We run a fleet of camera pan-tilt heads, scanners and small inspection tables, and we repair them ourselves. We need a brushless servo motor module with its driver and encoder built in.

1. Hold 2 kg at up to 100 mm from a level axis all day. Rated torque 2.2 N m, peak 4.5 N m.
2. Reach 275 rpm unloaded, endlessly both ways, on 24 V DC, drawing about 62 W at rated torque.
3. No lost motion on reversal, and smooth travel at low speed. The output may turn freely without power.
4. Know its position within one turn at switch-on, in steps of 0.05 degrees or finer. Control position and speed over RS485, with eight modules on one line and addresses set without opening the module.
5. Carry 320 N at the output face, along or across the axis.
6. Stay within 100 mm diameter, 60 mm length and 1.2 kg.
7. Fit our brackets: a plate with a 70 mm hole and six M4 screws on an 80 mm circle, or four M4 screws on a 30 mm square at the rear. Our tools use four M4 screws on a 40 mm circle and a 30 mm locating plug, 1 mm high.
8. Work indoors at 5 to 40 °C in light dust. No water.
9. Let our technicians change the electronics with ordinary hex keys, leaving the rotor in place.
10. We take 1,500 a year. This is a middle-priced product: reliability comes before the last saving, but not at any price.
11. The maker is a precision turning and milling shop that also winds motors. It can pay for only a few small dedicated tools, and has nobody to select or shim pieces at assembly.

# The design

**What the load asks**

The payload needs 2 × 9.81 × 0.1 = 1.96 N m, so the 2.2 N m rating leaves 12 %. Peak torque sizes the magnetic parts, and 320 N at the output face sizes the bearings.

**Torque without lost motion**

1. *No gears.* Ordinary gears have play. A strain-wave gear avoids it, but at 50:1 an output of 275 rpm needs a 13,750 rpm motor. The motor therefore drives the output directly.

2. *The rotor goes outside.* Torque grows with gap diameter squared times length. The stator has an 80 mm outside diameter and a 24.5 mm stack. An inner rotor in the full 100 mm, with 2 mm of housing and the same 14 mm radial depth of core, has a 68 mm gap. Even with 4.5 mm more stack, it gives 4.5 × (68/80)² × 29/24.5 = 3.8 N m and fills the whole envelope. The outer rotor needs only 89 mm.

3. *24 slots and 28 poles.* These line up in 168 small steps a turn, which helps smoothness. Many narrow poles also keep the steel ring thin: half a 7.4 mm magnet at about 0.9 T puts 0.9 × 3.7/2 = 1.7 T in its 2 mm wall. With 16 poles and the same magnet cover, that would be 2.9 T, far into saturation.

4. *Winding for 24 V.* Eight coils of 29 turns make 232 turns a phase, for an estimated 0.72 N m/A. Rated torque takes 2.2/0.72 = 3.1 A and peak 6.3 A. Unloaded speed is (24/√3)/(0.72/1.5) = 29 rad/s, or about 275 rpm. More turns would cut the current but miss the speed.

**Bearings inside the stator**

5. *Two 6804 bearings in the hub.* Their centres are 20 mm apart. The front one lies inside the stack and the rear one almost wholly behind it, ending within the depth of the flange. With both behind the stack, the same spacing would add about 20 mm and break the 60 mm limit. A radial 320 N at the face, 13 mm ahead of the front bearing, gives 320 × 33/20 = 528 N there and 208 N at the rear. The static rating is over 2 kN.

6. *A spring replaces shims.* The front outer ring is bonded against a shoulder and locates the rotor. The rear ring slides, and a wave washer compressed from 3 to 1.6 mm pushes it with 1.4 × 35 = 49 N. A 13 mm spacer sets the inner rings. The retainer stands 0.8 mm off the shaft's end, so its screws always clamp the rings.

7. *The cap takes the torque directly.* Torque passes from magnets to ring to cap to tool. The shaft only locates and holds. It is 303 stainless, with a 26 mm head that takes outward pull from the cap.

**A drum that stays clear**

8. *Ring and cap.* The cap is 6061-T6 and the ring S355. Their press fit has 0.08 mm interference on 85 mm, and aluminium grows into it when warm. The ring's stress at 80 °C is estimated at 265 MPa, above what S235 allows.

9. *Magnets spaced by fingers.* Fingers 3 mm high on the cap and on a moulded keeper leave 7.5 mm notches for 7.4 mm magnets. This places 28 magnets without hand measuring.

10. *Dust gap.* The drum runs 0.5 mm from the flange. Behind that gap, an 86 mm spigot enters the ring's 86.8 mm mouth by 2.8 mm. The three machined lengths that set the gap are held to ±0.03, ±0.05 and ±0.03 mm, and the front bearing can be 0.12 mm narrow. That leaves 0.27 mm before the press fit and load distort the cap.

**Electronics behind a removable cover**

11. *One board.* It carries controller, bridge, RS485 and a 14-bit angle sensor on the axis; the controller and RS485 chips are not drawn. A 6 mm magnet on the shaft's end faces the sensor at 0.8 mm. Bridge heat passes through a silicone pad, squeezed from 2 to 1.6 mm, into the aluminium cover.

12. *Cables leave at a flat.* The flat lies 32 mm from the axis. The housing is 14 mm high, which puts the bus plug 6.3 mm above the flange seat, clear of a 6 mm bracket plate. With a 10 mm housing, the plug would foul any plate over 2 mm. An eight-way socket shares supply current among three 2 A contacts each way, and a three-way socket serves set-up. Three phase leads and two thermistor leads pass through a sleeved slot in the floor. They stay still in service, with slack under the board for plugging. A window gives access to the address switch.

13. *No current sensors.* The controller limits current through the voltage it applies. Position and speed control accept this. Accurate torque control would not.

**Making 1,500 a year**

- Base, cover and cap: turned and milled from 6061-T6 bar, then anodised. Castings would need three larger tools and still need machined seats.
- Ring: turned from S355 tube, with its mouth cut in full-round soft jaws.
- Shaft: turned, then ground on its seat and both journals in one holding.
- Spacer and retainer: turned from 303 stainless. Magnet cup: turned from brass, which leaves the encoder's field alone.
- Lamination stacks: 70 sheets a motor, or 105,000 a year. That number would justify a progressive die, but the maker cannot pay for one, and has nobody to gauge each stack and add or remove sheets. The stacks are therefore bought from a lamination supplier, laser-cut without a die and already bonded to height.
- Keeper: moulded in PBT-GF30, with 1 degree of draft and four gates on recessed flats.
- Liner and thermal pad: cut on inexpensive steel-rule dies.
- Driver board: four-layer FR4, with its components reflowed in a panel.
- Bought: bearings, magnets, wave washer, screws, connectors and electronic components.

**Assembly and repair**

1. Insulate the stack, wind it, fit the thermistor and plugs, then varnish.
2. Fit sleeve and liner to the base. Pass the plugs through and bond the stator on the keyed hub.
3. Bond in the front bearing.
4. Press shaft and ring to the cap, bond in the magnets and keeper, and balance the drum.
5. Lower the drum on a guide, because the magnets pull hard.
6. From the rear, fit spacer, washer, bearing and retainer with its encoder magnet.
7. Screw down the board, connect the leads and close the cover.
8. Measure and store the encoder's zero.

For repair, four cover screws, the bus plug, two lead plugs and four board screws free the electronics. A new board needs its encoder zero measured again. The winding and front outer bearing ring are bonded, so their failure means workshop repair or a new module.

**Check against the brief**

Four points hold up the release: the power drawn, under 2, the thickness of the plates, under 7, the price of the module, under 10, and the price and iron loss of the lamination stacks, under 11.

1. Payload and torque: 1.96 N m is within the rating. Continuous 2.2 N m at 40 °C, also at standstill where one phase can carry twice the current of the others, and the 4.5 N m peak are to be tested. Current is cut back from a winding temperature of 100 °C. The winding's only thermistor lies between two coils, so the test must also show how much hotter another phase gets at standstill.
2. Speed and power: 275 rpm is calculated, with nothing left for drag or voltage lost in the bridge. If it falls short, the coils need 28 turns, for 275 × 29/28 = 285 rpm. At 200 rpm, 46 W of output and about 12 W of copper loss in a cold winding leave 4 W of the 62 W for other losses and for the winding's higher resistance when warm. At 100 °C that resistance alone takes 12 × 0.31 = 3.7 W, and the electronics take 12 × 0.05 = 0.6 W, so the draw then slightly exceeds 62 W. The losses in iron and bridge come on top and have to be worked out before release. If the sum is too high, the speed at rated torque must be limited: each 10 rpm less saves 2.3 W. To be tested. Rotation is endless, as no wire crosses the moving joint.
3. Lost motion: met about the axis, as there are no gears. Smoothness is to be tested.
4. Position and bus: 360/16,384 = 0.022 degrees, met. Three address bits give eight addresses, met. Control over RS485 is to be tested.
5. Load: 320 N across the axis puts 528 N on the front bearing, within its static rating of over 2 kN. Inward, with the preload, it takes 320 + 49 = 369 N, within the quarter of that rating usual for light bearings along the axis. Inward and warm, the drum's clearance from the flange is to be tested. Outward, the front ring's bond holds at about 0.5 MPa, as retaining compounds bear several MPa, but above 50 N the rotor shifts by the bearing's play; to be tested.
6. Size: 89 mm by 55.5 mm, met. The pieces add up to an estimated 1,075 g, within 1.2 kg.
7. Interfaces: met at the tool (four M4 on 40 mm, and a 30 mm recess 1.5 mm deep) and at the rear (four M4 on a 30 mm square); at the flange (six M4 on 80 mm, and a 69 mm housing), met for plates up to 6 mm thick. The bus plug lies 6.3 mm above the flange seat, so a thicker plate needs a 22 mm notch there. How thick are your plates? If over 6 mm, the housing and magnet cup must grow by the excess to lift the board and its socket, for which 60 − 55.5 = 4.5 mm of length is free.
8. Environment: the labyrinth slows dust, but the window and socket opening are not sealed. To be tested, as is running at 5 °C.
9. Electronics change: met with hex keys and the rotor in place. A module mounted by its rear must first come off its bracket.
10. Price: not costed. The module and its tools have to be costed at 1,500 a year before release.
11. Tooling and labour: one small mould, two steel-rule dies and a few assembly fixtures, not costed. These are few and small, as asked, because the lamination stacks are bought and need no die. Bearings need no selecting or shimming, and the stacks arrive bonded to height, met. The price of the stacks and the extra iron loss at their cut edges have to be worked out.

design.py (build123d, millimetres) builds the pieces and their assembly, and ends with product, the parts list, where each made piece names the folder of its shop programs. Its other words: bodies: what moves as one, the first standing still; joins: how the copies of a body hold; joints: a tree, each at 0 in the pose drawn; flexible: thin and springy; cables: drawn only; order: each copy with the way it comes from, and how far; show: about six seconds of the product at work; stands: false if it is held, hung or bolted down; mounted: what a wall, door or bench holds; in_place: wound, tied or threaded where it sits; carries: the load of its use; yearly: how many are made in a year; spec: the ratings, loads, sizes and flows of such a product; drives: what moves each axis; tools: tool points with their payload; tolerances: datums, sizes and fits that matter, by piece. Part 1 of 2:

FILE: design.py
"""MS9025 gearless outer-rotor servo module, with its driver and encoder built in.

Pieces are drawn about the motor's axis z, which points to the rear cover. Stations (_Z) count from the flange's seat.
"""
import math

from build123d import *


# Outside
BODY_D = 89
FLANGE_T = 3.5
FLANGE_CHAMFER = 0.7
FLANGE_PCD, FLANGE_HOLES = 80, 6
FLANGE_THREAD = (5, 6.1)  # thread and drill depth: blind, so that no screw reaches the drum
HOUSING_D, HOUSING_H = 69, 14
COVER_T = 3
FLAT_Y = 32  # connector flat, under the axis
RUN_GAP = 0.5  # between drum and flange
GAP_BAND, RING_BAND = 0.03, 0.05  # plus or minus, on the lengths that set it: those of base and cap, and the ring's
RING_L = 31.5
CAP_T = 3
CHAMFER = 0.5
LEAD_IN = 0.3
EDGE = 0.15
ROOT_R = 0.2  # between housing and flange
MOUNT_SQUARE, MOUNT_HOLE_D, MOUNT_MOUTH_D = 30, 4.2, 5.3
COVER_PCD, COVER_BORE_D, COVER_BORE_DEEP = 62, 5, 2.6
WINDOW_W, WINDOW_H, WINDOW_R, WINDOW_Y = 6.6, 7.2, 0.8, 7.8
REAR_Z = HOUSING_H + COVER_T
RING_REAR_Z = -FLANGE_T - RUN_GAP
RING_Z = RING_REAR_Z - RING_L
FACE_Z = RING_Z - CAP_T

# Threads: major diameter, pitch, tap drill, mouth
M2, M2_5, M4 = (2, 0.4, 1.6, 2.4), (2.5, 0.45, 2.05, 2.9), (4, 0.7, 3.3, 4.6)
M2_CLEAR, M2_5_CLEAR, M2_5_CLOSE = 2.2, 2.9, 2.7

# Stator: 24 slots, one coil of 29 turns a tooth, in star
SLOTS = 24
STATOR_D, STATOR_BORE = 80, 52
SHEET_T, SHEETS = 0.35, 70  # bought bonded to height, within 0.2 and with its varnish: the count of sheets gives way
STACK_L = SHEET_T * SHEETS
STACK_REAR_Z = -8.5
STACK_Z = STACK_REAR_Z - STACK_L
YOKE_D, TOOTH_W = 57, 4.2
SHOE_ROOT_X, SHOE_TIP_X, SHOE_W = 37.9, 38.7, 8.2
SLOT_R = 0.5
KEY_FLAT = 25  # from the axis; keys the stack to the hub
EPOXY_T, EPOXY_IN_D, EPOXY_OUT_D = 0.2, 54.4, 79.2
COIL_X = (28.9, 36, 37.5)
COIL_T = (1.4, 2, 0.7)  # layers of 12, 11 and 6 turns, each stepped back from the shoe
LINK_W, LINK_H, LINK_PCD, LINK_GAP = 1.3, 2, 56.5, 24  # bundle of crossover wires; the star joint lies in its gap (degrees)
THERMISTOR, THERMISTOR_X, THERMISTOR_TURN = (3, 0.5, 8), 34.4, 1.5 * 360 / SLOTS  # in a slot, between two coils

# Rotor: 28 poles
POLES = 28
AIR_GAP, MAGNET_T, MAGNET_W, MAGNET_L = 0.5, 2, 7.4, STACK_L
GLUE_GAP = 0.03
MAGNET_Z = STACK_Z
RING_BORE = STATOR_D + 2 * (AIR_GAP + MAGNET_T)
RING_MOUTH_D, RING_MOUTH_L = 86.8, 3.5
RING_PRESS = 0.08
SPIGOT_BORE = 81.4
FINGER_H, NOTCH_W = 3, 7.5  # fingers on cap and keeper space the magnets at both ends
FINGER_TIP_D, FINGER_LEAD = 84.6, 1  # the ring's seat runs on over the cap's fingers, which lead it in
KEEPER_D, KEEPER_L, KEEPER_DRAFT = 84.8, 1, 1
KEEPER_GATES, GATE_FLAT = 4, 0.5  # each gate lies on a flat of the rim, so that its stub clears the ring's bore
OUTPUT_PCD, OUTPUT_HOLES, OUTPUT_THREAD = 40, 4, (6, 7.1)  # output face: 4 x M4, blind (thread and drill depth), round a 30 H7 recess
RECESS_D, RECESS_DEEP = 30, 1.5
BOSS_D, BOSS_Z = 48, MAGNET_Z + FINGER_H  # carries those threads, and turns inside the stack's bore
CAP_FLOOR_Z = FACE_Z + 1.7  # leaves the end turns room to bulge
PUTTY_ARC, PUTTY_W = 8, 1.8

# Bearings 6804-ZZ and shaft
# The front bearing locates the rotor. The rear one's outer ring slides, and a wave washer preloads the pair back to back with 50 N.
BEARING_BORE, BEARING_D, BEARING_W = 20, 32, 7
INNER_LAND_D, OUTER_LAND_D, SHIELD_T, SHIELD_GAP = 23.8, 28.6, 0.3, 0.15
BALL_D, BALLS, BALL_PLAY = 3.2, 14, 0.03
BEARING_SEAT_D, SEAT_BAND = BEARING_D + 0.02, [-0.015, 0.005]  # H7, less its tight end: the rear ring also slides when cold
FRONT_BEARING_Z, REAR_BEARING_Z = -29, -9
SHOULDER_BORE = 28.6
WASHER_D, WASHER_BORE, WASHER_T, WASHER_WAVES = 31.6, 26.4, 0.4, 3
WASHER_H = 1.6  # as fitted; 3 when free, 35 N a mm
WASHER_Z = REAR_BEARING_Z - WASHER_H
ABUT_D = 23.5  # whatever bears on an inner ring
SHAFT_HEAD_D, SHAFT_HEAD_T, HEAD_BORE = 26, 1.5, 26.4
SHAFT_SEAT_D, SHAFT_PRESS = 21, 0.04
JOURNAL_D, JOURNAL_BAND = BEARING_BORE + 0.006, [-0.004, 0.005]  # k5
WAIST_D, JOURNAL_OVER = 19.6, 0.5
SHAFT_Z = FACE_Z + RECESS_DEEP
SHAFT_BORE, SHAFT_BORE_DEEP = 16, 23
SPACER_BORE, SPACER_L = 20.1, REAR_BEARING_Z - FRONT_BEARING_Z - BEARING_W
RETAINER_T, PILOT_D, PILOT_L = 2, 19.95, 1.2
RETAINER_PCD, RETAINER_SCREWS, RETAINER_THREAD = 14, 3, (5.5, 7)  # thread and drill depth
FLOOR_Z = REAR_BEARING_Z + BEARING_W
DRAW_GAP = 0.8  # between retainer and shaft: the screws clamp the inner rings even when both are 0.12 narrow
SHAFT_END_Z = FLOOR_Z - PILOT_L - DRAW_GAP

# Inside of the base
LABYRINTH_D, LABYRINTH_Z = 86, -6.8  # this spigot also closes the flange's holes
TROUGH_D, WEB_Z = 74.6, -4.5  # room for the end turns to bulge
LINER_T, LINER_PLAY, LINER_R = 0.25, 0.2, 2  # insulating film on its floor
STACK_PLAY = 0.08
HUB_D, HUB_FLAT, HUB_Z, HUB_MOUTH_D = STATOR_BORE - STACK_PLAY, KEY_FLAT - STACK_PLAY, FRONT_BEARING_Z, 32.6
STACK_SEAT_D = 53.6
RELIEF_W, RELIEF_DEEP = 1.5, 0.3
CAVITY_D, FLAT_WALL, CAVITY_R = 64, 2, 3.2
RIB_W = 8
REGISTER_D, REGISTER_DEEP, REGISTER_PLAY = 66.5, 0.8, 0.1
RIB_Z = HOUSING_H - REGISTER_DEEP
CHANNEL_W, SILL_Z = 22, 5.5
LEAD_SLOT_X, LEAD_SLOT_L, LEAD_SLOT_W, LEAD_SLOT_TURN = 29.1, 13, 3.8, 20  # with its sleeve in, it passes the plugs
MOUNT_THREAD, COVER_THREAD, BOARD_THREAD = (6.5, 8.5), (7.5, 9.5), (5.5, 7)  # thread and drill depth

# Driver board and what it carries
BOARD_T, BOARD_TOP_Z, BOARD_PLAY = 1.6, 12.9, 0.4
BOARD_Z = BOARD_TOP_Z - BOARD_T
BOARD_SCREW_X, BOARD_SCREW_Y = 14, 24.5
TONGUE_Y, BOARD_R = 31.7, 1
PHASE_NOTCH, SENSE_NOTCH = (17.5, -6.5), (27, 8.3)  # corners of the two cut-outs through which the leads come up
POCKET_Z = 15.4
PORT_W, PORT_Y, PORT_Z, PORT_R = 6.6, 25.5, 16.2, 1.6  # room in the cover for the set-up socket
SWITCH, SWITCH_TAPE = (5.4, 6.4, 2.5), (5, 6, 0.05)  # Copal CHS; its sealing tape is peeled off to set the address
PIN_T, SWITCH_SPAN = 0.2, 8.4  # gull-wing leads
SWITCH_WAYS, SWITCH_PITCH, SLIDER, SLIDER_THROW = 4, 1.27, (0.9, 0.7, 0.6), 0.9
MOUTH_Y = -30.9  # the bus plug lies 6.3 over the flange's seat: a bracket over 6 thick takes a notch 22 wide at the flat
BUS_SOCKET, BUS_WAYS, BUS_PITCH = (19.9, 7.6, 5.5), 8, 2  # JST PH, side entry
SETUP_SOCKET, SETUP_WAYS, SETUP_PITCH = (5, 4.25, 2.95), 3, 1  # JST SH, side entry
PHASE_SOCKET, PHASE_AT, PHASE_PITCH = (12, 7.6, 2), (24, -3.3), 2  # Molex Pico-Lock 2.0, and the middle of its mouth
PHASE_PLUG, PLUG_OUT = (10, 4.5, 1.6), 0.5
PHASE_XS = [PHASE_AT[0] + (k - 1.5) * PHASE_PITCH for k in range(3)]  # the fourth way stays empty
LEAD_D, LEAD_BEND, LEAD_START_X, LEAD_PITCH = 1.4, 4.3, 28.5, 4.2
LOOP_Z, LOOP_SLACK = 1.5, 2.5  # the leads' loop under the board, which rolls back as the plug is drawn
SENSE_SOCKET, SENSE_PLUG, SENSE_AT, SENSE_PITCH = (4.5, 4.2, 1.4), (3.8, 3, 1.3), (22.3, 10), 1.2  # Molex Pico-EZmate, mated from above
SENSE_FLOOR = 0.35
SENSE_D, SENSE_BEND, SENSE_SLEEVE_X, SENSE_RISE_X = 0.6, 1.8, 30.1, 28.9
SENSE_CROSS_Z, SENSE_LOOP = -5.6, ((25.8, 0, 3.8), (30.2, 0, 5.2))  # over the end turns; corners of the slack under the board
SLEEVE_T, SLEEVE_L = 0.4, 3.5
FET, FET_XS, FET_YS = (3.3, 3.3, 0.9), (7.9, 12.4), (6.2, -1.6, -7.2)
PAD, PAD_R = (8.5, 17.5, 2), 1  # squeezed by a fifth
CAPACITOR_D, CAPACITOR_H, CAPACITOR_R, CAPACITOR_FOOT = 6.3, 7.7, 0.5, (6.6, 6.6, 1)
CAPACITOR_AT = ((21, 7.4), (21, 0.2), (5.2, -16))
SENSOR, SENSOR_GAP = (4.4, 5, 1.1), 0.8
SENSOR_SPAN, SENSOR_PITCH, SENSOR_PIN_W, SENSOR_PINS = 6.4, 0.65, 0.25, 14  # TSSOP
DISC_D, DISC_T = 6, 2.5
CUP_Z = FLOOR_Z + RETAINER_T
CUP_D, CUP_L, CUP_BORE, CUP_VENT = 8, BOARD_Z - SENSOR[2] - SENSOR_GAP - CUP_Z, 6.05, 2
STEM_D, STEM_L, STEM_PRESS = 5, 3, 0.03

# Socket screws: diameter, length, head diameter, head height, key
COVER_SCREW, BOARD_SCREW = (2.5, 8, 4.5, 2.5, 2), (2, 6, 3.8, 2, 1.5)

UP = (Align.CENTER, Align.CENTER, Align.MIN)
DOWN = (Align.CENTER, Align.CENTER, Align.MAX)


def circle_of(pcd, count, start=0):
    return [(pcd / 2 * math.cos(a), pcd / 2 * math.sin(a)) for a in (math.radians(start + 360 * k / count) for k in range(count))]


FLANGE_AT = circle_of(FLANGE_PCD, FLANGE_HOLES)
MOUNT_AT = circle_of(MOUNT_SQUARE * math.sqrt(2), 4, 45)
COVER_AT = circle_of(COVER_PCD, 4, 45)
OUTPUT_AT = circle_of(OUTPUT_PCD, OUTPUT_HOLES, 45)
RETAINER_AT = circle_of(RETAINER_PCD, RETAINER_SCREWS)
BOARD_AT = [(i * BOARD_SCREW_X, k * BOARD_SCREW_Y) for i, k in ((1, 1), (-1, 1), (-1, -1), (1, -1))]

# Half sections of the turned pieces: (diameter, station) and, on some corners, a chamfer
BASE_SECTION = [
    (REGISTER_D, RIB_Z), (REGISTER_D, HOUSING_H, LEAD_IN), (HOUSING_D, HOUSING_H, EDGE), (HOUSING_D, 0),
    (BODY_D, 0, FLANGE_CHAMFER), (BODY_D, -FLANGE_T, EDGE), (LABYRINTH_D, -FLANGE_T), (LABYRINTH_D, LABYRINTH_Z, LEAD_IN),
    (TROUGH_D, LABYRINTH_Z, CHAMFER), (TROUGH_D, WEB_Z), (STACK_SEAT_D, WEB_Z), (STACK_SEAT_D, STACK_REAR_Z, LEAD_IN),
    (HUB_D - 2 * RELIEF_DEEP, STACK_REAR_Z), (HUB_D - 2 * RELIEF_DEEP, STACK_REAR_Z - RELIEF_W), (HUB_D, STACK_REAR_Z - RELIEF_W), (HUB_D, HUB_Z, CHAMFER),
    (BEARING_SEAT_D, HUB_Z, LEAD_IN), (BEARING_SEAT_D, FRONT_BEARING_Z + BEARING_W), (SHOULDER_BORE, FRONT_BEARING_Z + BEARING_W), (SHOULDER_BORE, WASHER_Z),
    (BEARING_SEAT_D, WASHER_Z), (BEARING_SEAT_D, FLOOR_Z - CHAMFER), (HUB_MOUTH_D, FLOOR_Z), (HUB_MOUTH_D, RIB_Z)]
COVER_SECTION = [
    (0, REAR_Z), (HOUSING_D, REAR_Z, CHAMFER), (HOUSING_D, HOUSING_H, EDGE), (REGISTER_D - REGISTER_PLAY, HOUSING_H),
    (REGISTER_D - REGISTER_PLAY, RIB_Z, LEAD_IN), (0, RIB_Z)]
RING_SECTION = [
    (BODY_D, RING_Z, EDGE), (BODY_D, RING_REAR_Z, EDGE), (RING_MOUTH_D, RING_REAR_Z, EDGE), (RING_MOUTH_D, RING_REAR_Z - RING_MOUTH_L),
    (RING_BORE, RING_REAR_Z - RING_MOUTH_L, LEAD_IN), (RING_BORE, RING_Z, LEAD_IN)]
CAP_SECTION = [
    (RECESS_D, FACE_Z, LEAD_IN), (BODY_D, FACE_Z, CHAMFER), (BODY_D, RING_Z, EDGE), (RING_BORE + RING_PRESS, RING_Z),
    (RING_BORE + RING_PRESS, BOSS_Z - FINGER_LEAD), (FINGER_TIP_D, BOSS_Z), (ABUT_D, BOSS_Z), (ABUT_D, FRONT_BEARING_Z), (SHAFT_SEAT_D, FRONT_BEARING_Z),
    (SHAFT_SEAT_D, SHAFT_Z + SHAFT_HEAD_T, CHAMFER), (HEAD_BORE, SHAFT_Z + SHAFT_HEAD_T), (HEAD_BORE, SHAFT_Z, LEAD_IN), (RECESS_D, SHAFT_Z)]
KEEPER_TAPER = 2 * (KEEPER_L + FINGER_H) * math.tan(math.radians(KEEPER_DRAFT))
KEEPER_SECTION = [(KEEPER_D, -KEEPER_L), (KEEPER_D - KEEPER_TAPER, FINGER_H, LEAD_IN), (SPIGOT_BORE + KEEPER_TAPER, FINGER_H), (SPIGOT_BORE, -KEEPER_L)]
SHAFT_SECTION = [
    (SHAFT_BORE, SHAFT_Z, CHAMFER), (SHAFT_HEAD_D, SHAFT_Z, LEAD_IN), (SHAFT_HEAD_D, SHAFT_Z + SHAFT_HEAD_T), (SHAFT_SEAT_D + SHAFT_PRESS, SHAFT_Z + SHAFT_HEAD_T),
    (SHAFT_SEAT_D + SHAFT_PRESS, FRONT_BEARING_Z - 1.5), (JOURNAL_D, FRONT_BEARING_Z - CHAMFER),
    (JOURNAL_D, FRONT_BEARING_Z + BEARING_W + JOURNAL_OVER), (WAIST_D, FRONT_BEARING_Z + BEARING_W + JOURNAL_OVER + 1),
    (WAIST_D, REAR_BEARING_Z - JOURNAL_OVER - 1), (JOURNAL_D, REAR_BEARING_Z - JOURNAL_OVER), (JOURNAL_D, SHAFT_END_Z, CHAMFER), (0, SHAFT_END_Z),
    (0, SHAFT_Z + SHAFT_BORE_DEEP + SHAFT_BORE / 2 * math.tan(math.radians(20))), (SHAFT_BORE, SHAFT_Z + SHAFT_BORE_DEEP)]
SPACER_SECTION = [(ABUT_D, 0, EDGE), (ABUT_D, SPACER_L, EDGE), (SPACER_BORE, SPACER_L, LEAD_IN), (SPACER_BORE, 0, LEAD_IN)]
RETAINER_SECTION = [
    (STEM_D, RETAINER_T, LEAD_IN), (ABUT_D, RETAINER_T, LEAD_IN), (ABUT_D, 0), (PILOT_D, 0), (PILOT_D, -PILOT_L, LEAD_IN), (STEM_D, -PILOT_L)]
CUP_SECTION = [
    (CUP_BORE, CUP_L, EDGE), (CUP_D, CUP_L, LEAD_IN), (CUP_D, 0), (STEM_D + STEM_PRESS, 0), (STEM_D + STEM_PRESS, -STEM_L, LEAD_IN),
    (CUP_VENT, -STEM_L), (CUP_VENT, CUP_L - DISC_T), (CUP_BORE, CUP_L - DISC_T)]


def chamfered(corners):
    """The corners of a half section as (radius, station), each chamfer drawn out."""
    points = [Vector(c[0] / 2, c[1]) for c in corners]
    out = []
    for k, (corner, p) in enumerate(zip(corners, points)):
        beside = (points[k - 1], points[(k + 1) % len(points)])
        out += [p + (q - p).normalized() * corner[2] for q in beside] if len(corner) > 2 else [p]
    return [(p.X, p.Y) for p in out]


def half_section(corners):
    with BuildSketch(Plane.XZ) as sketch:
        Polygon(*chamfered(corners), align=None)
    return sketch.sketch


def tapped(thread, depth, drilled=0):
    """Tapped holes at the current locations, with countersunk mouths."""
    major, _, core, mouth = thread
    CounterSinkHole(major / 2, mouth / 2, depth, 90)
    if drilled:
        Hole(core / 2, drilled)


def clover(inset=0, flat=True):
    """Room of the driver: the housing's bore, less its flat and the four ribs that carry the rear threads."""
    with BuildSketch() as room:
        Circle(CAVITY_D / 2 - inset)
        if flat:
            with Locations((0, -FLAT_Y + FLAT_WALL)):
                Rectangle(CAVITY_D, FLAT_Y, align=(Align.CENTER, Align.MAX), mode=Mode.SUBTRACT)
        with PolarLocations(math.hypot(*MOUNT_AT[0]) + FLAT_Y / 2, len(MOUNT_AT), 45):
            SlotCenterToCenter(FLAT_Y, RIB_W + 2 * inset, mode=Mode.SUBTRACT)
        fillet([v for v in room.vertices() if math.hypot(v.X, v.Y) > CAVITY_D / 2 - 1 and v.Y > -FLAT_Y + FLAT_WALL + 1], CAVITY_R - inset)
    return room.sketch


def well():
    """The deep part of that room: the four ledges for the board are left standing beside a channel."""
    with BuildSketch() as room:
        add(clover())
        for x, y in MOUNT_AT:
            Polygon((math.copysign(CHANNEL_W / 2, x), y), (x, y), (3 * x, 3 * y), (math.copysign(CHANNEL_W / 2, x), 3 * y), align=None, mode=Mode.SUBTRACT)
        fillet([v for v in room.vertices() if abs(abs(v.X) - CHANNEL_W / 2) < 0.01 and abs(v.Y) > BOARD_SCREW_Y], CAVITY_R)
    return room.sketch


def lamination_outline():
    with BuildSketch() as sheet:
        with PolarLocations(0, SLOTS):
            half = [(YOKE_D / 2 - 1, TOOTH_W / 2), (SHOE_ROOT_X, TOOTH_W / 2), (SHOE_TIP_X, SHOE_W / 2), (STATOR_D / 2 + 1, SHOE_W / 2)]
            Polygon(*[(x, -y) for x, y in half], *half[::-1], align=None)
        Circle(YOKE_D / 2)
        Circle(STATOR_D / 2, mode=Mode.INTERSECT)
        fillet([v for v in sheet.vertices() if math.hypot(v.X, v.Y) < SHOE_TIP_X], SLOT_R)
    return sheet.sketch


def hub_outline(d, flat):
    with BuildSketch() as keyed:
        Circle(d / 2)
        with Locations((0, flat)):
            Rectangle(d, d, align=(Align.CENTER, Align.MIN), mode=Mode.SUBTRACT)
    return keyed.sketch


def notches(floor):
    """A notch for each magnet, from its floor up to the fingers' tips, with a lead-in on both flanks."""
    flank = [(NOTCH_W / 2, floor), (NOTCH_W / 2, floor + FINGER_H - CHAMFER), (NOTCH_W / 2 + CHAMFER, floor + FINGER_H)]
    with BuildSketch(Plane.YZ.offset(STATOR_D / 2)) as notch:
        Polygon(*flank, *[(-y, z) for y, z in flank[::-1]], align=None)
    extrude([notch.sketch.face().rotate(Axis.Z, 360 * k / POLES) for k in range(POLES)], 2 * MAGNET_T, mode=Mode.SUBTRACT)


def make_base():
    with BuildPart() as base:
        revolve(half_section(BASE_SECTION), Axis.Z)
        fillet(base.edges().filter_by_position(Axis.Z, 0, 0).filter_by(GeomType.CIRCLE).sort_by(SortBy.RADIUS)[0], ROOT_R)
        with Locations((0, -FLAT_Y, 0)):  # connector flat
            Box(HOUSING_D, FLAT_Y, HOUSING_H, align=(Align.CENTER, Align.MAX, Align.MIN), mode=Mode.SUBTRACT)
        extrude(Pos(0, 0, BOARD_Z) * clover(), HOUSING_H, dir=(0, 0, 1), mode=Mode.SUBTRACT)
        extrude(Pos(0, 0, FLOOR_Z) * well(), HOUSING_H, dir=(0, 0, 1), mode=Mode.SUBTRACT)
        with Locations((0, -FLAT_Y, SILL_Z)):  # opening for the sockets
            Box(CHANNEL_W, CHANNEL_W, HOUSING_H, align=UP, mode=Mode.SUBTRACT)
        with BuildSketch(Plane.XY.offset(FLOOR_Z)):  # way of the leads
            with PolarLocations(LEAD_SLOT_X, 1, LEAD_SLOT_TURN):
                SlotOverall(LEAD_SLOT_L, LEAD_SLOT_W, rotation=90)
        extrude(amount=WEB_Z - FLOOR_Z, mode=Mode.SUBTRACT)
        with Locations((0, HUB_FLAT, HUB_Z)):  # the flat that keys the stack
            Box(HUB_D, HUB_D / 2, STACK_REAR_Z - HUB_Z, align=(Align.CENTER, Align.MIN, Align.MIN), mode=Mode.SUBTRACT)
        with Locations(*FLANGE_AT):  # mounting face: 6 x M4 on an 80 mm circle
            tapped(M4, *FLANGE_THREAD)
        with Locations(*[(x, y, RIB_Z) for x, y in MOUNT_AT]):  # rear mounting: 4 x M4 on a 30 mm square, under the cover's holes
            tapped(M4, *MOUNT_THREAD)
        with Locations(*[(x, y, RIB_Z) for x, y in COVER_AT]):
            tapped(M2_5, *COVER_THREAD)
        with Locations(*[(x, y, BOARD_Z) for x, y in BOARD_AT]):
            tapped(M2, *BOARD_THREAD)
    return base.part


def make_rear_cover():
    with BuildPart() as cover:
        revolve(half_section(COVER_SECTION), Axis.Z)
        with BuildSketch(Plane.YZ):  # connector flat, with its broken edge
            Polygon((-FLAT_Y, RIB_Z), (-FLAT_Y, REAR_Z - LEAD_IN), (-FLAT_Y + LEAD_IN, REAR_Z), (-HOUSING_D, REAR_Z), (-HOUSING_D, RIB_Z), align=None)
        extrude(amount=HOUSING_D / 2, both=True, mode=Mode.SUBTRACT)
        extrude(Pos(0, 0, RIB_Z) * clover(), POCKET_Z - RIB_Z, dir=(0, 0, 1), mode=Mode.SUBTRACT)
        with BuildSketch(Plane.XY.offset(RIB_Z)):
            with Locations((0, -PORT_Y)):
                RectangleRounded(PORT_W, 2 * PORT_W, PORT_R, align=(Align.CENTER, Align.MAX))
        extrude(amount=PORT_Z - RIB_Z, mode=Mode.SUBTRACT)
        with BuildSketch(Plane.XY.offset(POCKET_Z)):  # switch window
            with Locations((0, WINDOW_Y)):
                RectangleRounded(WINDOW_W, WINDOW_H, WINDOW_R)
        extrude(amount=COVER_T, mode=Mode.SUBTRACT)
        with Locations(*[(x, y, REAR_Z) for x, y in MOUNT_AT]):
            CounterSinkHole(MOUNT_HOLE_D / 2, MOUNT_MOUTH_D / 2, counter_sink_angle=90)
        with Locations(*[(x, y, REAR_Z) for x, y in COVER_AT]):
            Hole(M2_5_CLOSE / 2)
            CounterSinkHole(COVER_BORE_D / 2, COVER_BORE_D / 2 + EDGE, COVER_BORE_DEEP, 90)
    return cover.part


def make_rotor_ring():
    with BuildPart() as ring:
        revolve(half_section(RING_SECTION), Axis.Z)
    return ring.part


def make_front_cap():
    with BuildPart() as cap:
        revolve(half_section(CAP_SECTION), Axis.Z)
        with BuildSketch(Plane.XY.offset(CAP_FLOOR_Z)):  # room for the stack and its end turns
            Circle(SPIGOT_BORE / 2)
            Circle(BOSS_D / 2, mode=Mode.SUBTRACT)
        extrude(amount=BOSS_Z - CAP_FLOOR_Z, mode=Mode.SUBTRACT)
        notches(MAGNET_Z)
        with Locations(*[Location((x, y, FACE_Z), (180, 0, 0)) for x, y in OUTPUT_AT]):
            tapped(M4, *OUTPUT_THREAD)
    return cap.part


def make_magnet_keeper():
    with BuildPart() as keeper:
        revolve(half_section(KEEPER_SECTION), Axis.Z)
        notches(0)
        flat = KEEPER_D / 2 - GATE_FLAT
        with BuildSketch(Plane.XZ) as relief:  # flats for the gates, with the rim's draft
            Polygon((flat, -KEEPER_L), (RING_BORE / 2, -KEEPER_L), (RING_BORE / 2, FINGER_H), (flat - KEEPER_TAPER / 2, FINGER_H), align=None)
        extrude([relief.sketch.face().rotate(Axis.Z, 360 * k / KEEPER_GATES) for k in range(KEEPER_GATES)], KEEPER_D / 4, both=True, mode=Mode.SUBTRACT)
    return keeper.part


def make_shaft():
    with BuildPart() as shaft:
        revolve(half_section(SHAFT_SECTION), Axis.Z)
        with Locations(*[(x, y, SHAFT_END_Z) for x, y in RETAINER_AT]):
            tapped(M2_5, *RETAINER_THREAD)
    return shaft.part


def make_bearing_spacer():
    with BuildPart() as spacer:
        revolve(half_section(SPACER_SECTION), Axis.Z)
    return spacer.part


def wave(d):
    rise = (WASHER_H - WASHER_T) / 2
    return Edge.make_spline([(x, y, rise * (1 + math.cos(WASHER_WAVES * math.atan2(y, x)))) for x, y in circle_of(d, 12 * WASHER_WAVES)], periodic=True)


def make_wave_washer():
    with BuildPart() as washer:
        extrude(Face.make_surface_from_curves(wave(WASHER_BORE), wave(WASHER_D)), WASHER_T, dir=(0, 0, 1))
    return washer.part


def make_shaft_retainer():
    with BuildPart() as retainer:
        revolve(half_section(RETAINER_SECTION), Axis.Z)
        with Locations(*RETAINER_AT):
            Hole(M2_5_CLEAR / 2)
    return retainer.part


def make_magnet_cup():
    with BuildPart() as cup:
        revolve(half_section(CUP_SECTION), Axis.Z)
    return cup.part


def make_stator_stack():
    with BuildPart() as stack:
        extrude(lamination_outline(), STACK_L, dir=(0, 0, 1))
        extrude(hub_outline(STATOR_BORE, KEY_FLAT), STACK_L, dir=(0, 0, 1), mode=Mode.SUBTRACT)
    return stack.part


def make_slot_insulation():
    """Epoxy cured on the stack: it lines the slots and both ends, and leaves the bore, the seat and the pole faces bare."""
    with BuildPart() as coat:
        with BuildSketch(Plane.XY.offset(-EPOXY_T)):
            add(lamination_outline())
            offset(amount=EPOXY_T, kind=Kind.INTERSECTION)
            Circle(EPOXY_OUT_D / 2, mode=Mode.INTERSECT)
            Circle(EPOXY_IN_D / 2, mode=Mode.SUBTRACT)
        extrude(amount=STACK_L + 2 * EPOXY_T)
        extrude(lamination_outline(), STACK_L, dir=(0, 0, 1), mode=Mode.SUBTRACT)
    return coat.part


def make_coil():
    wide, long = TOOTH_W + 2 * EPOXY_T, STACK_L + 2 * EPOXY_T
    with BuildPart() as coil:
        for x, thick in zip(COIL_X, COIL_T):
            with BuildSketch(Plane.YZ.offset(x)):
                RectangleRounded(wide + 2 * thick, long + 2 * thick, thick + EPOXY_T)
        loft(ruled=True)
        Box(STATOR_D, wide, long, mode=Mode.SUBTRACT)
    return coil.part


def link_arc(degrees):
    with BuildPart() as bundle:
        with BuildSketch(Plane.XZ):
            with Locations((LINK_PCD / 2, LINK_H / 2)):
                RectangleRounded(LINK_W, LINK_H, LINK_W / 4)
        revolve(axis=Axis.Z, revolution_arc=degrees)
    return bundle.part


def make_coil_links():
    return link_arc(360 - LINK_GAP)


def make_star_joint():
    return link_arc(LINK_GAP)


def make_thermistor():
    with BuildPart() as film:
        Box(*THERMISTOR, align=DOWN)
    return film.part


def make_winding_liner():
    with BuildPart() as liner:
        with BuildSketch():
            Circle(TROUGH_D / 2 - LINER_PLAY)
            Circle(STACK_SEAT_D / 2 + LINER_PLAY, mode=Mode.SUBTRACT)
            RectangleRounded(LEAD_SLOT_X + LEAD_SLOT_W / 2 + LINER_PLAY, LEAD_SLOT_L + 2 * LINER_PLAY, LINER_R, align=(Align.MIN, Align.CENTER), mode=Mode.SUBTRACT)
        extrude(amount=LINER_T)
    return liner.part


def make_lead_sleeve():
    with BuildPart() as sleeve:
        with BuildSketch():
            SlotOverall(LEAD_SLOT_L, LEAD_SLOT_W, rotation=90)
            SlotOverall(LEAD_SLOT_L - 2 * SLEEVE_T, LEAD_SLOT_W - 2 * SLEEVE_T, rotation=90, mode=Mode.SUBTRACT)
        extrude(amount=SLEEVE_L)
    return sleeve.part


def make_magnet():
    with BuildPart() as magnet:
        with BuildSketch():
            Circle(RING_BORE / 2 - GLUE_GAP)
            Circle(STATOR_D / 2 + AIR_GAP, mode=Mode.SUBTRACT)
            Rectangle(BODY_D, MAGNET_W, align=(Align.MIN, Align.CENTER), mode=Mode.INTERSECT)
        extrude(amount=MAGNET_L)
    return magnet.part


def make_balancing_putty():
    with BuildPart() as putty:
        with BuildSketch(Plane.XZ):
            Polygon((SPIGOT_BORE / 2, 0), (SPIGOT_BORE / 2, PUTTY_W), (SPIGOT_BORE / 2 - PUTTY_W, 0), align=None)
        revolve(axis=Axis.Z, revolution_arc=PUTTY_ARC)
    return putty.part


def make_encoder_magnet():
    with BuildPart() as disc:
        revolve(half_section([(0, 0), (DISC_D, 0, EDGE), (DISC_D, DISC_T, EDGE), (0, DISC_T)]), Axis.Z)
    return disc.part


BALL_PCD = (BEARING_BORE + BEARING_D) / 2


def make_bearing_inner():
    with BuildPart() as ring:
        revolve(half_section([(BEARING_BORE, 0, LEAD_IN), (INNER_LAND_D, 0), (INNER_LAND_D, BEARING_W), (BEARING_BORE, BEARING_W, LEAD_IN)]), Axis.Z)
        with Locations((0, 0, BEARING_W / 2)):
            Torus(BALL_PCD / 2, BALL_D / 2 + BALL_PLAY, mode=Mode.SUBTRACT)
    return ring.part


def make_bearing_outer():
    """Outer ring with its two shields and its balls."""
    lip, far = INNER_LAND_D + 2 * SHIELD_GAP, BEARING_W - SHIELD_T
    with BuildPart() as ring:
        revolve(half_section([
            (BEARING_D, 0, LEAD_IN), (BEARING_D, BEARING_W, LEAD_IN), (OUTER_LAND_D, BEARING_W), (OUTER_LAND_D, far), (lip, far), (lip, far - SHIELD_T),
            (OUTER_LAND_D, far - SHIELD_T), (OUTER_LAND_D, 2 * SHIELD_T), (lip, 2 * SHIELD_T), (lip, SHIELD_T), (OUTER_LAND_D, SHIELD_T), (OUTER_LAND_D, 0)]), Axis.Z)
        with Locations(*[Location((x, y, BEARING_W / 2), (0, 0, math.degrees(math.atan2(y, x)) + 180)) for x, y in circle_of(BALL_PCD, BALLS)]):
            Sphere(BALL_D / 2)
    return ring.part


def board_outline():
    with BuildSketch() as outline:
        add(clover(BOARD_PLAY, flat=False))
        with Locations((0, -TONGUE_Y)):  # the tongue carries the sockets into the opening
            Rectangle(CHANNEL_W - 1.5 * BOARD_PLAY, CHANNEL_W / 2, align=(Align.CENTER, Align.MIN))
        fillet([v for v in outline.vertices() if v.Y < -FLAT_Y + FLAT_WALL + 1], BOARD_R / 2)
        for corner, side in ((PHASE_NOTCH, Align.MAX), (SENSE_NOTCH, Align.MIN)):
            with Locations(corner):
                Rectangle(CHANNEL_W, LEAD_SLOT_L, align=(Align.MIN, side), mode=Mode.SUBTRACT)
            fillet([v for v in outline.vertices() if v.X > corner[0] - 0.01 and min(abs(v.X - corner[0]), abs(v.Y - corner[1])) < 0.01 and v.Y * corner[1] > 0], BOARD_R)
    return outline.sketch


def make_driver_board():
    with BuildPart() as board:
        extrude(board_outline(), BOARD_T, dir=(0, 0, 1))
        with Locations(*BOARD_AT):
            Hole(M2_CLEAR / 2)
    return board.part


def make_thermal_pad():
    with BuildPart() as pad:
        with BuildSketch():
            RectangleRounded(PAD[0], PAD[1], PAD_R)
        extrude(amount=PAD[2])
    return pad.part


SWITCH_YS = [(k - (SWITCH_WAYS - 1) / 2) * SWITCH_PITCH for k in range(SWITCH_WAYS)]


def make_address_switch():
    with BuildPart() as switch:
        Box(*SWITCH, align=UP)
        with Locations(*[(0, y, SWITCH[2]) for y in SWITCH_YS]):
            Box(SLIDER[0] + SLIDER_THROW, SLIDER[1], SLIDER[2], align=DOWN, mode=Mode.SUBTRACT)
        with Locations(*[(0, y, 0) for y in SWITCH_YS]):
            Box(SWITCH_SPAN, SWITCH_PITCH / 3, PIN_T, align=UP)
    return switch.part


def make_switch_slider():
    with BuildPart() as slider:
        Box(*SLIDER, align=DOWN)
    return slider.part


def make_switch_tape():
    with BuildPart() as tape:
        Box(*SWITCH_TAPE, align=UP)
    return tape.part


def socket(size, wall, deep, ways=0, pitch=0):
    """Side-entry socket on z = 0, its mouth at y = 0 and facing -y, with a keying slot in its roof."""
    wide, long, high = size
    with BuildPart() as shell:
        Box(wide, long, high, align=(Align.CENTER, Align.MIN, Align.MIN))
        with Locations((0, 0, high / 2)):
            Box(wide - 2 * wall[0], deep, high - 2 * wall[1], align=(Align.CENTER, Align.MIN, Align.CENTER), mode=Mode.SUBTRACT)
        with Locations((0, 0, high)):
            Box(wide / 2, deep / 2, high / 2, align=(Align.CENTER, Align.MIN, Align.MAX), mode=Mode.SUBTRACT)
        for k in range(ways):
            with Locations(((k - (ways - 1) / 2) * pitch, deep, high / 2)):
                Box(pitch / 4, deep * 0.7, pitch / 4, align=(Align.CENTER, Align.MAX, Align.CENTER))
    return shell.part


def make_bus_socket():
    return socket(BUS_SOCKET, (1.4, 0.5), 5, BUS_WAYS, BUS_PITCH)


def make_setup_socket():
    return socket(SETUP_SOCKET, (0.5, 0.4), 3, SETUP_WAYS, SETUP_PITCH)


def make_phase_socket():
    return socket(PHASE_SOCKET, ((PHASE_SOCKET[0] - PHASE_PLUG[0]) / 2, (PHASE_SOCKET[2] - PHASE_PLUG[2]) / 2), PHASE_PLUG[1] - PLUG_OUT)


def make_phase_plug():
    with BuildPart() as plug:
        with Locations((0, -PLUG_OUT, PHASE_SOCKET[2] / 2)):
            Box(*PHASE_PLUG, align=(Align.CENTER, Align.MIN, Align.CENTER))
            Box(PHASE_SOCKET[0] / 2, PHASE_PLUG[1] / 2, PHASE_SOCKET[2] / 2, align=(Align.CENTER, Align.MIN, Align.MIN))  # key
    return plug.part


def make_thermistor_socket():
    """Open at the top, and toward +x for the leads."""
    with BuildPart() as shell:
        Box(*SENSE_SOCKET, align=UP)
        with Locations((SENSE_SOCKET[0] / 2, 0, SENSE_FLOOR)):
            Box(*SENSE_PLUG, align=(Align.MAX, Align.CENTER, Align.MIN), mode=Mode.SUBTRACT)
    return shell.part


def make_thermistor_plug():
    with BuildPart() as plug:
        with Locations((SENSE_SOCKET[0] / 2, 0, SENSE_FLOOR)):
            Box(*SENSE_PLUG, align=(Align.MAX, Align.CENTER, Align.MIN))
    return plug.part


def make_mosfet():
    with BuildPart() as fet:
        Box(*FET, align=UP)
    return fet.part


def make_encoder_chip():
    with BuildPart() as chip:
        Box(*SENSOR, align=UP)
        with GridLocations(0, SENSOR_PITCH, 1, SENSOR_PINS // 2):
            Box(SENSOR_SPAN, SENSOR_PIN_W, PIN_T, align=UP)
    return chip.part


def make_bulk_capacitor():
    with BuildPart() as can:
        Box(*CAPACITOR_FOOT, align=UP)
        Cylinder(CAPACITOR_D / 2, CAPACITOR_H, align=UP)
        fillet(can.edges().sort_by(Axis.Z)[-1], CAPACITOR_R)
    return can.part


def cap_screw(d, length, head_d, head_h, key):
    with BuildPart() as screw:
        revolve(half_section([(0, -length), (d, -length, d / 8), (d, 0), (head_d, 0), (head_d, head_h, d / 12), (0, head_h)]), Axis.Z)
        with BuildSketch(Plane.XY.offset(head_h)):
            RegularPolygon(key / 2, 6, major_radius=False)
        extrude(amount=-0.55 * head_h, mode=Mode.SUBTRACT)
    return screw.part


def make_cover_screw():
    return cap_screw(*COVER_SCREW)


def make_retainer_screw():
    return cap_screw(*COVER_SCREW)


def make_board_screw():
    return cap_screw(*BOARD_SCREW)


MOTOR = Plane(origin=(0, 0, BODY_D / 2), x_dir=(0, 1, 0), z_dir=(1, 0, 0))
PAD_AT = (sum(FET_XS) / 2, (FET_YS[0] + FET_YS[-1]) / 2)
LINK_Z = STACK_REAR_Z + EPOXY_T


def at(z=0, x=0, y=0, turn=0):
    return MOTOR.location * Pos(x, y, z) * Rot(0, 0, turn)


def under_board(x=0, y=0):
    return at(BOARD_Z, x, y) * Rot(0, 180, 0)

if __name__ == "__main__":
    coil, magnet = make_coil(), make_magnet()
    inner, outer, slider, mosfet, capacitor = make_bearing_inner(), make_bearing_outer(), make_switch_slider(), make_mosfet(), make_bulk_capacitor()
    cover_screw, retainer_screw, board_screw = make_cover_screw(), make_retainer_screw(), make_board_screw()
    assembly = Compound(children=[
        at() * make_base(),  # Base-1
        at() * make_rear_cover(),  # Rear cover-1
        *[at(REAR_Z - COVER_BORE_DEEP, x, y) * cover_screw for x, y in COVER_AT],  # Cover screw
        at(STACK_Z) * make_stator_stack(),  # Stator stack-1
        at(STACK_Z) * make_slot_insulation(),  # Slot insulation-1
        *[at(STACK_Z + STACK_L / 2, turn=360 * k / SLOTS) * coil for k in range(SLOTS)],  # Coil
        at(LINK_Z, turn=180 + LINK_GAP / 2) * make_coil_links(),  # Coil links-1
        at(LINK_Z, turn=180 - LINK_GAP / 2) * make_star_joint(),  # Star joint-1
        at(STACK_REAR_Z, turn=THERMISTOR_TURN) * Pos(THERMISTOR_X, 0) * make_thermistor(),  # Thermistor-1
        at(WEB_Z - LINER_T, turn=LEAD_SLOT_TURN) * make_winding_liner(),  # Winding liner-1
        at(WEB_Z, turn=LEAD_SLOT_TURN) * Pos(LEAD_SLOT_X, 0) * make_lead_sleeve(),  # Lead sleeve-1
        *[at(z) * outer for z in (FRONT_BEARING_Z, REAR_BEARING_Z)],  # Bearing outer
        *[at(z) * inner for z in (FRONT_BEARING_Z, REAR_BEARING_Z)],  # Bearing inner
        at() * make_front_cap(),  # Front cap-1
        at() * make_rotor_ring(),  # Rotor ring-1
        *[at(MAGNET_Z, turn=360 * k / POLES) * magnet for k in range(0, POLES, 2)],  # North magnet
        *[at(MAGNET_Z, turn=360 * k / POLES) * magnet for k in range(1, POLES, 2)],  # South magnet
        at(MAGNET_Z + MAGNET_L) * Rot(180, 0, 0) * make_magnet_keeper(),  # Magnet keeper-1
        at(CAP_FLOOR_Z) * make_balancing_putty(),  # Balancing putty-1
        at() * make_shaft(),  # Shaft-1
        at(FRONT_BEARING_Z + BEARING_W) * make_bearing_spacer(),  # Bearing spacer-1
        at(WASHER_Z) * make_wave_washer(),  # Wave washer-1
        at(FLOOR_Z) * make_shaft_retainer(),  # Shaft retainer-1
        *[at(CUP_Z, x, y) * retainer_screw for x, y in RETAINER_AT],  # Retainer screw
        at(CUP_Z) * make_magnet_cup(),  # Magnet cup-1
        at(CUP_Z + CUP_L - DISC_T) * make_encoder_magnet(),  # Encoder magnet-1
        at(BOARD_Z) * make_driver_board(),  # Driver board-1
        *[at(BOARD_TOP_Z, x, y) * board_screw for x, y in BOARD_AT],  # Board screw
        under_board() * make_encoder_chip(),  # Encoder chip-1
        under_board(y=MOUTH_Y) * make_bus_socket(),  # Bus socket-1
        *[under_board(x, y) * capacitor for x, y in CAPACITOR_AT],  # Bulk capacitor
        at(BOARD_TOP_Z, y=MOUTH_Y) * make_setup_socket(),  # Setup socket-1
        at(BOARD_TOP_Z, *PHASE_AT) * make_phase_socket(),  # Phase socket-1
        at(BOARD_TOP_Z, *PHASE_AT) * make_phase_plug(),  # Phase plug-1
        at(BOARD_TOP_Z, *SENSE_AT) * make_thermistor_socket(),  # Thermistor socket-1
        at(BOARD_TOP_Z, *SENSE_AT) * make_thermistor_plug(),  # Thermistor plug-1
        *[at(BOARD_TOP_Z, x, y) * mosfet for y in FET_YS for x in FET_XS],  # Mosfet
        at(BOARD_TOP_Z + FET[2], *PAD_AT) * make_thermal_pad(),  # Thermal pad-1
        at(BOARD_TOP_Z, y=WINDOW_Y) * make_address_switch(),  # Address switch-1
        *[at(BOARD_TOP_Z + SWITCH[2], SLIDER_THROW / 2, WINDOW_Y + y) * slider for y in SWITCH_YS],  # Switch slider
        at(BOARD_TOP_Z + SWITCH[2], y=WINDOW_Y) * make_switch_tape(),  # Switch tape-1
    ])


def copies(name, count):
    return [f"{name}-{k + 1}" for k in range(count)]


def point(x, y, z):
    return list(MOTOR.from_local_coords((x, y, z)))


def way(x, y, z):
    return [z, x, y]


def lead(corners, radius):
    """Places and headings along a lead whose corners are bent to that radius."""
    corners = [Vector(c) for c in corners]
    headings = [(b - a).normalized() for a, b in zip(corners, corners[1:])]
    run = [(corners[0], headings[0])]
    for corner, a, b in zip(corners[1:], headings, headings[1:]):
        half = math.radians(a.get_angle(b)) / 2
        back, inward = radius * math.tan(half), radius / math.cos(half) - radius
        run += [(corner - a * back, a), (corner + (b - a).normalized() * inward, (a + b).normalized()), (corner + b * back, b)]
    return [["stator", point(*place), way(*heading)] for place, heading in [*run, (corners[-1], headings[-1])]]


def phase_lead(k):
    """From the coil links through the sleeve, along under the board, and in a half turn up through its cut-out into the plug."""
    x, y, _ = Vector(LEAD_START_X, (1 - k) * LEAD_PITCH).rotate(Axis.Z, LEAD_SLOT_TURN)
    plug_y, plug_z = PHASE_AT[1] - PLUG_OUT, BOARD_TOP_Z + PHASE_SOCKET[2] / 2
    turn_y = plug_y - LOOP_SLACK - LEAD_BEND
    return lead([(x, y, LINK_Z + LINK_H), (x, y, LOOP_Z), (x, turn_y, LOOP_Z), (PHASE_XS[k], turn_y, plug_z), (PHASE_XS[k], plug_y, plug_z)], LEAD_BEND)


def thermistor_lead(side):
    """Out of the slot, over the end turns into the sleeve, round a loop of slack, and up through the board's cut-out into the plug."""
    apart, plug_y, plug_z = side * SENSE_D * 2 / 3, SENSE_AT[1] - side * SENSE_PITCH / 2, BOARD_TOP_Z + SENSE_FLOOR + SENSE_PLUG[2] / 2
    loop = [(x, y, z + apart) for x, y, z in SENSE_LOOP]
    start = [(THERMISTOR_X + apart, 0, STACK_REAR_Z), (THERMISTOR_X + apart, apart, SENSE_CROSS_Z), (SENSE_SLEEVE_X, apart, SENSE_CROSS_Z), (SENSE_SLEEVE_X, apart, loop[0][2])]
    end = [(SENSE_RISE_X, plug_y, loop[1][2]), (SENSE_RISE_X, plug_y, plug_z), (SENSE_AT[0] + SENSE_SOCKET[0] / 2, plug_y, plug_z)]
    return lead([*(Vector(c).rotate(Axis.Z, THERMISTOR_TURN) for c in start), *loop, *end], SENSE_BEND)


REAR, FRONT = way(0, 0, 1), way(0, 0, -1)
COILS, MOSFETS = copies("Coil", SLOTS), copies("Mosfet", 6)
NORTH, SOUTH = copies("North magnet", POLES // 2), copies("South magnet", POLES // 2)
SWITCH_PARTS = ["Address switch-1", *copies("Switch slider", SWITCH_WAYS), "Switch tape-1"]
ON_TOP = ["Setup socket-1", "Phase socket-1", "Thermistor socket-1", *MOSFETS]
UNDERNEATH = ["Encoder chip-1", "Bus socket-1", *copies("Bulk capacitor", len(CAPACITOR_AT))]
ANODISED = {"material": "aluminium 6061-T6", "finish": "#38373e anodised aluminium"}
DIP_SWITCH = "DIP switch Copal CHS-04TB, 4-way, 1.27 mm pitch, tape-sealed, 6 V 100 mA"
ARC_MAGNET = "arc magnet N42H 7.4 x 2 x 24.5, nickel-plated, {} pole inward"
SENSE_CONNECTOR = "connector Molex Pico-EZmate, 2-way, 1.2 mm pitch"
BALL_ZS = [z + BEARING_W / 2 for z in (FRONT_BEARING_Z, REAR_BEARING_Z)]
GAP_X = (RING_MOUTH_D + BODY_D) / 4  # middle of the ring's mouth, which faces the flange

product = {
    "name": "MS9025 direct-drive brushless servo module",
    "yearly": 1500,
    "pieces": {
        "Base": {"folder": "base", **ANODISED},
        "Rear cover": {"folder": "rear_cover", **ANODISED},
        "Front cap": {"folder": "front_cap", **ANODISED},
        "Rotor ring": {"folder": "rotor_ring", "material": "structural steel S355", "finish": "blackened steel"},  # seamless tube; its fit stresses it to 265 MPa at 80 C
        "Magnet keeper": {"folder": "magnet_keeper", "material": "PBT-GF30", "finish": "black plastic"},
        "Shaft": {"folder": "shaft", "material": "stainless steel 303", "finish": "stainless steel"},
        "Bearing spacer": {"folder": "bearing_spacer", "material": "stainless steel 303", "finish": "stainless steel"},
        "Shaft retainer": {"folder": "shaft_retainer", "material": "stainless steel 303", "finish": "stainless steel"},
        "Magnet cup": {"folder": "magnet_cup", "material": "brass C360", "finish": "brass"},
        "Stator stack": {"bought": "stator stack to drawing, 70 sheets of M270-35A, 0.35 mm, laser-cut and bonded to 24.5 mm", "material": "electrical steel M270-35A", "finish": "steel", "grams": 328},
        "Winding liner": {"folder": "winding_liner", "material": "PET", "finish": "#f0ede2 plastic"},
        "Driver board": {"folder": "driver_board", "material": "FR4", "finish": "green plastic"},
        "Thermal pad": {"folder": "thermal_pad", "material": "silicone", "finish": "#7fa6c9 rubber"},
        "Slot insulation": {"bought": "epoxy insulating resin for stator cores, class F, 0.2 mm", "material": "resin", "finish": "#3f7d3a plastic", "grams": 6},
        "Coil": {"bought": "enamelled copper wire 0.63 mm, class F, 29 turns", "material": "copper", "finish": "copper", "grams": 5.2},
        "Coil links": {"bought": "enamelled copper wire 0.63 mm, class F, crossovers of three phases", "material": "copper", "finish": "copper", "grams": 2.5},
        "Star joint": {"bought": "solder splice in glass-fibre sleeving 1.6 mm", "material": "copper", "finish": "#e6dfc8 plastic", "grams": 0.2},
        "Thermistor": {"bought": "film thermistor NTC 10k, 0.5 mm thick, to 125 C, with 30 AWG PTFE leads", "material": "epoxy", "finish": "#c98a2b plastic", "grams": 0.05},
        "Lead sleeve": {"bought": "silicone glass-fibre sleeving 9 mm, flattened", "material": "silicone", "finish": "#e6dfc8 rubber", "grams": 0.1},
        "North magnet": {"bought": ARC_MAGNET.format("north"), "material": "neodymium", "finish": "nickel", "grams": 2.7},
        "South magnet": {"bought": ARC_MAGNET.format("south"), "material": "neodymium", "finish": "nickel", "grams": 2.7},
        "Balancing putty": {"bought": "epoxy resin balancing compound", "material": "resin", "finish": "#3a6fc4 plastic", "grams": 0.02},
        "Encoder magnet": {"bought": "disc magnet N35H 6 x 2.5, magnetised across", "material": "neodymium", "finish": "nickel", "grams": 0.53},
        "Bearing outer": {"bought": "ball bearing 6804-ZZ, 20 x 32 x 7, shielded", "material": "bearing steel", "finish": "ground steel", "grams": 11.5},
        "Bearing inner": {"bought": "ball bearing 6804-ZZ, 20 x 32 x 7, shielded", "material": "bearing steel", "finish": "ground steel", "grams": 6.5},
        "Wave washer": {"bought": "wave spring washer for bearing 6201, 31.6 x 26.4 x 0.4, 50 N", "material": "spring steel", "finish": "bright steel", "grams": 0.744, "flexible": True},
        "Cover screw": {"bought": "ISO4762 M2.5x8", "finish": "blackened steel"},
        "Retainer screw": {"bought": "ISO4762 M2.5x8", "finish": "stainless steel"},
        "Board screw": {"bought": "ISO4762 M2x6", "finish": "stainless steel"},
        "Encoder chip": {"bought": "magnetic angle sensor AS5047D, absolute 14 bit, 3.3 V", "material": "epoxy", "finish": "black plastic", "grams": 0.06},
        "Mosfet": {"bought": "MOSFET CSD18543Q3A, 60 V 12 A", "material": "epoxy", "finish": "black plastic", "grams": 0.03},
        "Bulk capacitor": {"bought": "hybrid polymer electrolytic capacitor 33 uF 50 V, 1.6 A ripple, 6.3 x 7.7", "material": "aluminium", "finish": "aluminium", "grams": 0.4},
        "Bus socket": {"bought": "socket JST S8B-PH-SM4-TB, 8-way, 2 A a way", "material": "PA6", "finish": "#ece6d4 plastic", "grams": 0.9},
        "Setup socket": {"bought": "socket JST SM03B-SRSS-TB, 3-way, 1 A a way", "material": "PA6", "finish": "#ece6d4 plastic", "grams": 0.1},
        "Phase socket": {"bought": "connector Molex Pico-Lock 2.0, 4-way, 6.5 A a way", "material": "PA6", "finish": "black plastic", "grams": 0.25},
        "Phase plug": {"bought": "connector Molex Pico-Lock 2.0, 4-way, 6.5 A a way", "material": "PA6", "finish": "#ece6d4 plastic", "grams": 0.15},
        "Thermistor socket": {"bought": SENSE_CONNECTOR, "material": "PA6", "finish": "#ece6d4 plastic", "grams": 0.03},
        "Thermistor plug": {"bought": SENSE_CONNECTOR, "material": "PA6", "finish": "black plastic", "grams": 0.02},
        "Address switch": {"bought": DIP_SWITCH, "material": "PA6", "finish": "#a8997c plastic", "grams": 0.15},
        "Switch slider": {"bought": DIP_SWITCH, "material": "PA6", "finish": "#e9c77b plastic", "grams": 0.002},
        "Switch tape": {"bought": DIP_SWITCH, "material": "PET", "finish": "clear amber", "grams": 0.002},
    },
    "bodies": {
        "stator": ["Base-1"],
        "rotor": ["Front cap-1", "Rotor ring-1", *NORTH, *SOUTH, "Magnet keeper-1", "Balancing putty-1", "Shaft-1", *copies("Bearing inner", 2),
                  "Bearing spacer-1", "Shaft retainer-1", *copies("Retainer screw", RETAINER_SCREWS), "Magnet cup-1", "Encoder magnet-1"],
    },
    "joins": [
        ["Stator stack-1", "Base-1", "glue"],
        ["Slot insulation-1", "Stator stack-1", "glue"],  # fused to every sheet
        *[[c, "Slot insulation-1", "glue"] for c in COILS],  # wound tight on the teeth, then varnished
        ["Coil links-1", "Slot insulation-1", "glue"],  # the coils' own wire, tied and varnished
        ["Star joint-1", "Coil links-1", "solder"],
        ["Thermistor-1", COILS[1], "glue"],  # varnished in with the winding
        ["Winding liner-1", "Base-1", "glue"],  # self-adhesive
        ["Lead sleeve-1", "Base-1", "glue"],  # neutral-curing (alkoxy) RTV silicone, which also holds the leads
        ["Bearing outer-1", "Base-1", "glue"],  # retaining compound; the rear ring is greased and stays free to slide
        *[[ring, "Shaft-1", "press"] for ring in copies("Bearing inner", 2)],
        ["Shaft-1", "Front cap-1", "press"],
        ["Front cap-1", "Rotor ring-1", "press"],  # pressed wet with retaining compound, and keyed by the fingers between the magnets
        *[[m, "Rotor ring-1", "glue"] for m in (*NORTH, *SOUTH, "Magnet keeper-1")],
        ["Balancing putty-1", "Front cap-1", "glue"],
        *[[screw, "Shaft-1", "glue"] for screw in copies("Retainer screw", RETAINER_SCREWS)],  # medium threadlocker
        *[[screw, "Base-1", "glue"] for screw in (*copies("Board screw", 4), *copies("Cover screw", 4))],  # weak threadlocker, which a key undoes
        ["Magnet cup-1", "Shaft retainer-1", "press"],
        ["Encoder magnet-1", "Magnet cup-1", "glue"],
        ["Thermal pad-1", "Rear cover-1", "glue"],  # self-adhesive on one side
        *[[part, "Driver board-1", "solder"] for part in (*ON_TOP, *UNDERNEATH, "Address switch-1")],
    ],
    "joints": [{"name": "output", "type": "hinge", "on": "stator", "moves": "rotor", "at": point(0, 0, FACE_Z), "axis": FRONT}],
    # 232 turns a phase on 0.9 T give 0.72 N m an ampere of amplitude: 3.1 A rated, 6.3 A peak.
    # On 24 V it runs 275 rpm unloaded, and keeps the rated torque up to 200 rpm and the peak up to 135.
    "drives": [{"joint": "output", "by": ["Coil-1", "North magnet-1"], "rated": 2.2, "peak": 4.5, "speed": 1650, "brake": False}],
    "tools": [{"on": "Front cap-1", "at": point(0, 0, FACE_Z), "payload_kg": 2}],  # up to 100 mm off the axis
    # Rails: 24 V, 2.6 A rated and 5.3 A at peak torque, from the host through three 2 A ways of the bus socket each way, a 6.3 A fuse and a surge diode,
    #   which clamps at 42 V, under the 50 V of the capacitors and the 60 V of the bridge.
    #   12 V, 50 mA from a step-down converter, for the gate driver and a second converter.
    #   3.3 V, 80 mA from that one, which loses 0.07 W, for controller, encoder and RS485.
    # Motor: gate driver and six MOSFETs, through the phase plug and the three 20 AWG leads below.
    #   Braking energy goes back to the supply. If that can't take it and the rail passes 27 V, the controller turns the current out of phase, and the
    #   winding burns it: 49 W at 6.3 A, which is 1.7 N m at full speed. The 8.5 J of the rated payload warm the copper by 0.2 K.
    # Winding thermistor: to the controller, through its plug and the two 30 AWG leads below. The current is cut back from 100 C, and off at 115 C.
    # Encoder, board thermistor and address switch: tracks to the controller. Set-up socket: the controller's serial port.
    # RS485: a pull-down keeps the transceiver off the shared bus while the controller is in reset or blank.
    # There is no brake, fan or stop button: the host's emergency stop cuts the 24 V.
    "cables": [
        *[{"d": LEAD_D, "finish": f"{colour} plastic", "through": phase_lead(k)} for k, colour in enumerate(("red", "yellow", "black"))],
        *[{"d": SENSE_D, "finish": "white plastic", "through": thermistor_lead(side)} for side in (1, -1)],
    ],
    "order": [
        {"group": "wound stator", "steps": [
            {"put": ["Stator stack-1"]},
            {"put": ["Slot insulation-1"], "in_place": "poured"},  # powder, fused on the hot stack
            *[{"put": [c], "in_place": "wound"} for c in COILS],
            {"put": ["Coil links-1"], "in_place": "wound"},
            {"put": ["Star joint-1"], "from": REAR, "travel": 10},
            {"put": ["Thermistor-1"], "from": REAR, "travel": 15}]},  # all five leads get their plugs here, and the winding is tested through them
        {"group": "drum", "steps": [
            {"put": ["Front cap-1"]},
            {"put": ["Shaft-1"], "from": FRONT, "travel": 40},
            {"put": ["Rotor ring-1"], "from": REAR, "travel": 40},
            {"put": NORTH, "from": REAR, "travel": 35},  # each down its own groove of a ribbed mandrel, which guides it into the cap's notch
            {"put": SOUTH, "from": REAR, "travel": 35},
            {"put": ["Magnet keeper-1"], "from": REAR, "travel": 15},  # takes over from the mandrel's ribs while the glue is wet
            {"put": ["Balancing putty-1"], "in_place": "poured"}]},  # dabbed on where each rotor needs it
        {"group": "magnet carrier", "steps": [
            {"put": ["Shaft retainer-1"]},
            {"put": ["Magnet cup-1"], "from": REAR, "travel": 10},
            {"put": ["Encoder magnet-1"], "from": REAR, "travel": 10}]},
        {"group": "driver", "steps": [
            {"put": ["Driver board-1"]},
            {"put": ON_TOP, "from": REAR, "travel": 10},
            {"put": SWITCH_PARTS, "from": REAR, "travel": 10},
            {"put": UNDERNEATH, "from": FRONT, "travel": 10}]},
        {"group": "lid", "steps": [{"put": ["Rear cover-1"]}, {"put": ["Thermal pad-1"], "from": FRONT, "travel": 10}]},
        {"put": ["Base-1"]},
        {"put": ["Lead sleeve-1"], "from": REAR, "travel": 20},
        {"put": ["Winding liner-1"], "from": FRONT, "travel": 30},
        {"put": ["@wound stator"], "from": FRONT, "travel": 35},  # the leads are 35 long or more: their plugs are through the sleeve before the stack meets the hub
        {"put": ["Bearing outer-1", "Bearing inner-1"], "from": FRONT, "travel": 20},
        {"put": ["@drum"], "from": FRONT, "travel": 40},  # on a guide, with the inner ring backed by a sleeve from the rear
        {"put": ["Bearing spacer-1"], "from": REAR, "travel": 40},
        {"put": ["Wave washer-1"], "from": REAR, "travel": 25},
        {"put": ["Bearing outer-2", "Bearing inner-2"], "from": REAR, "travel": 25},  # pressed by its inner ring, down to the spacer
        {"put": ["@magnet carrier"], "from": REAR, "travel": 20},
        {"put": copies("Retainer screw", RETAINER_SCREWS), "from": REAR, "travel": 25},
        {"put": ["@driver"], "from": REAR, "travel": 20},
        {"put": copies("Board screw", 4), "from": REAR, "travel": 15},
        {"put": ["Phase plug-1"], "path": [way(0, -PHASE_PLUG[1], 0), way(0, 0, 5)]},
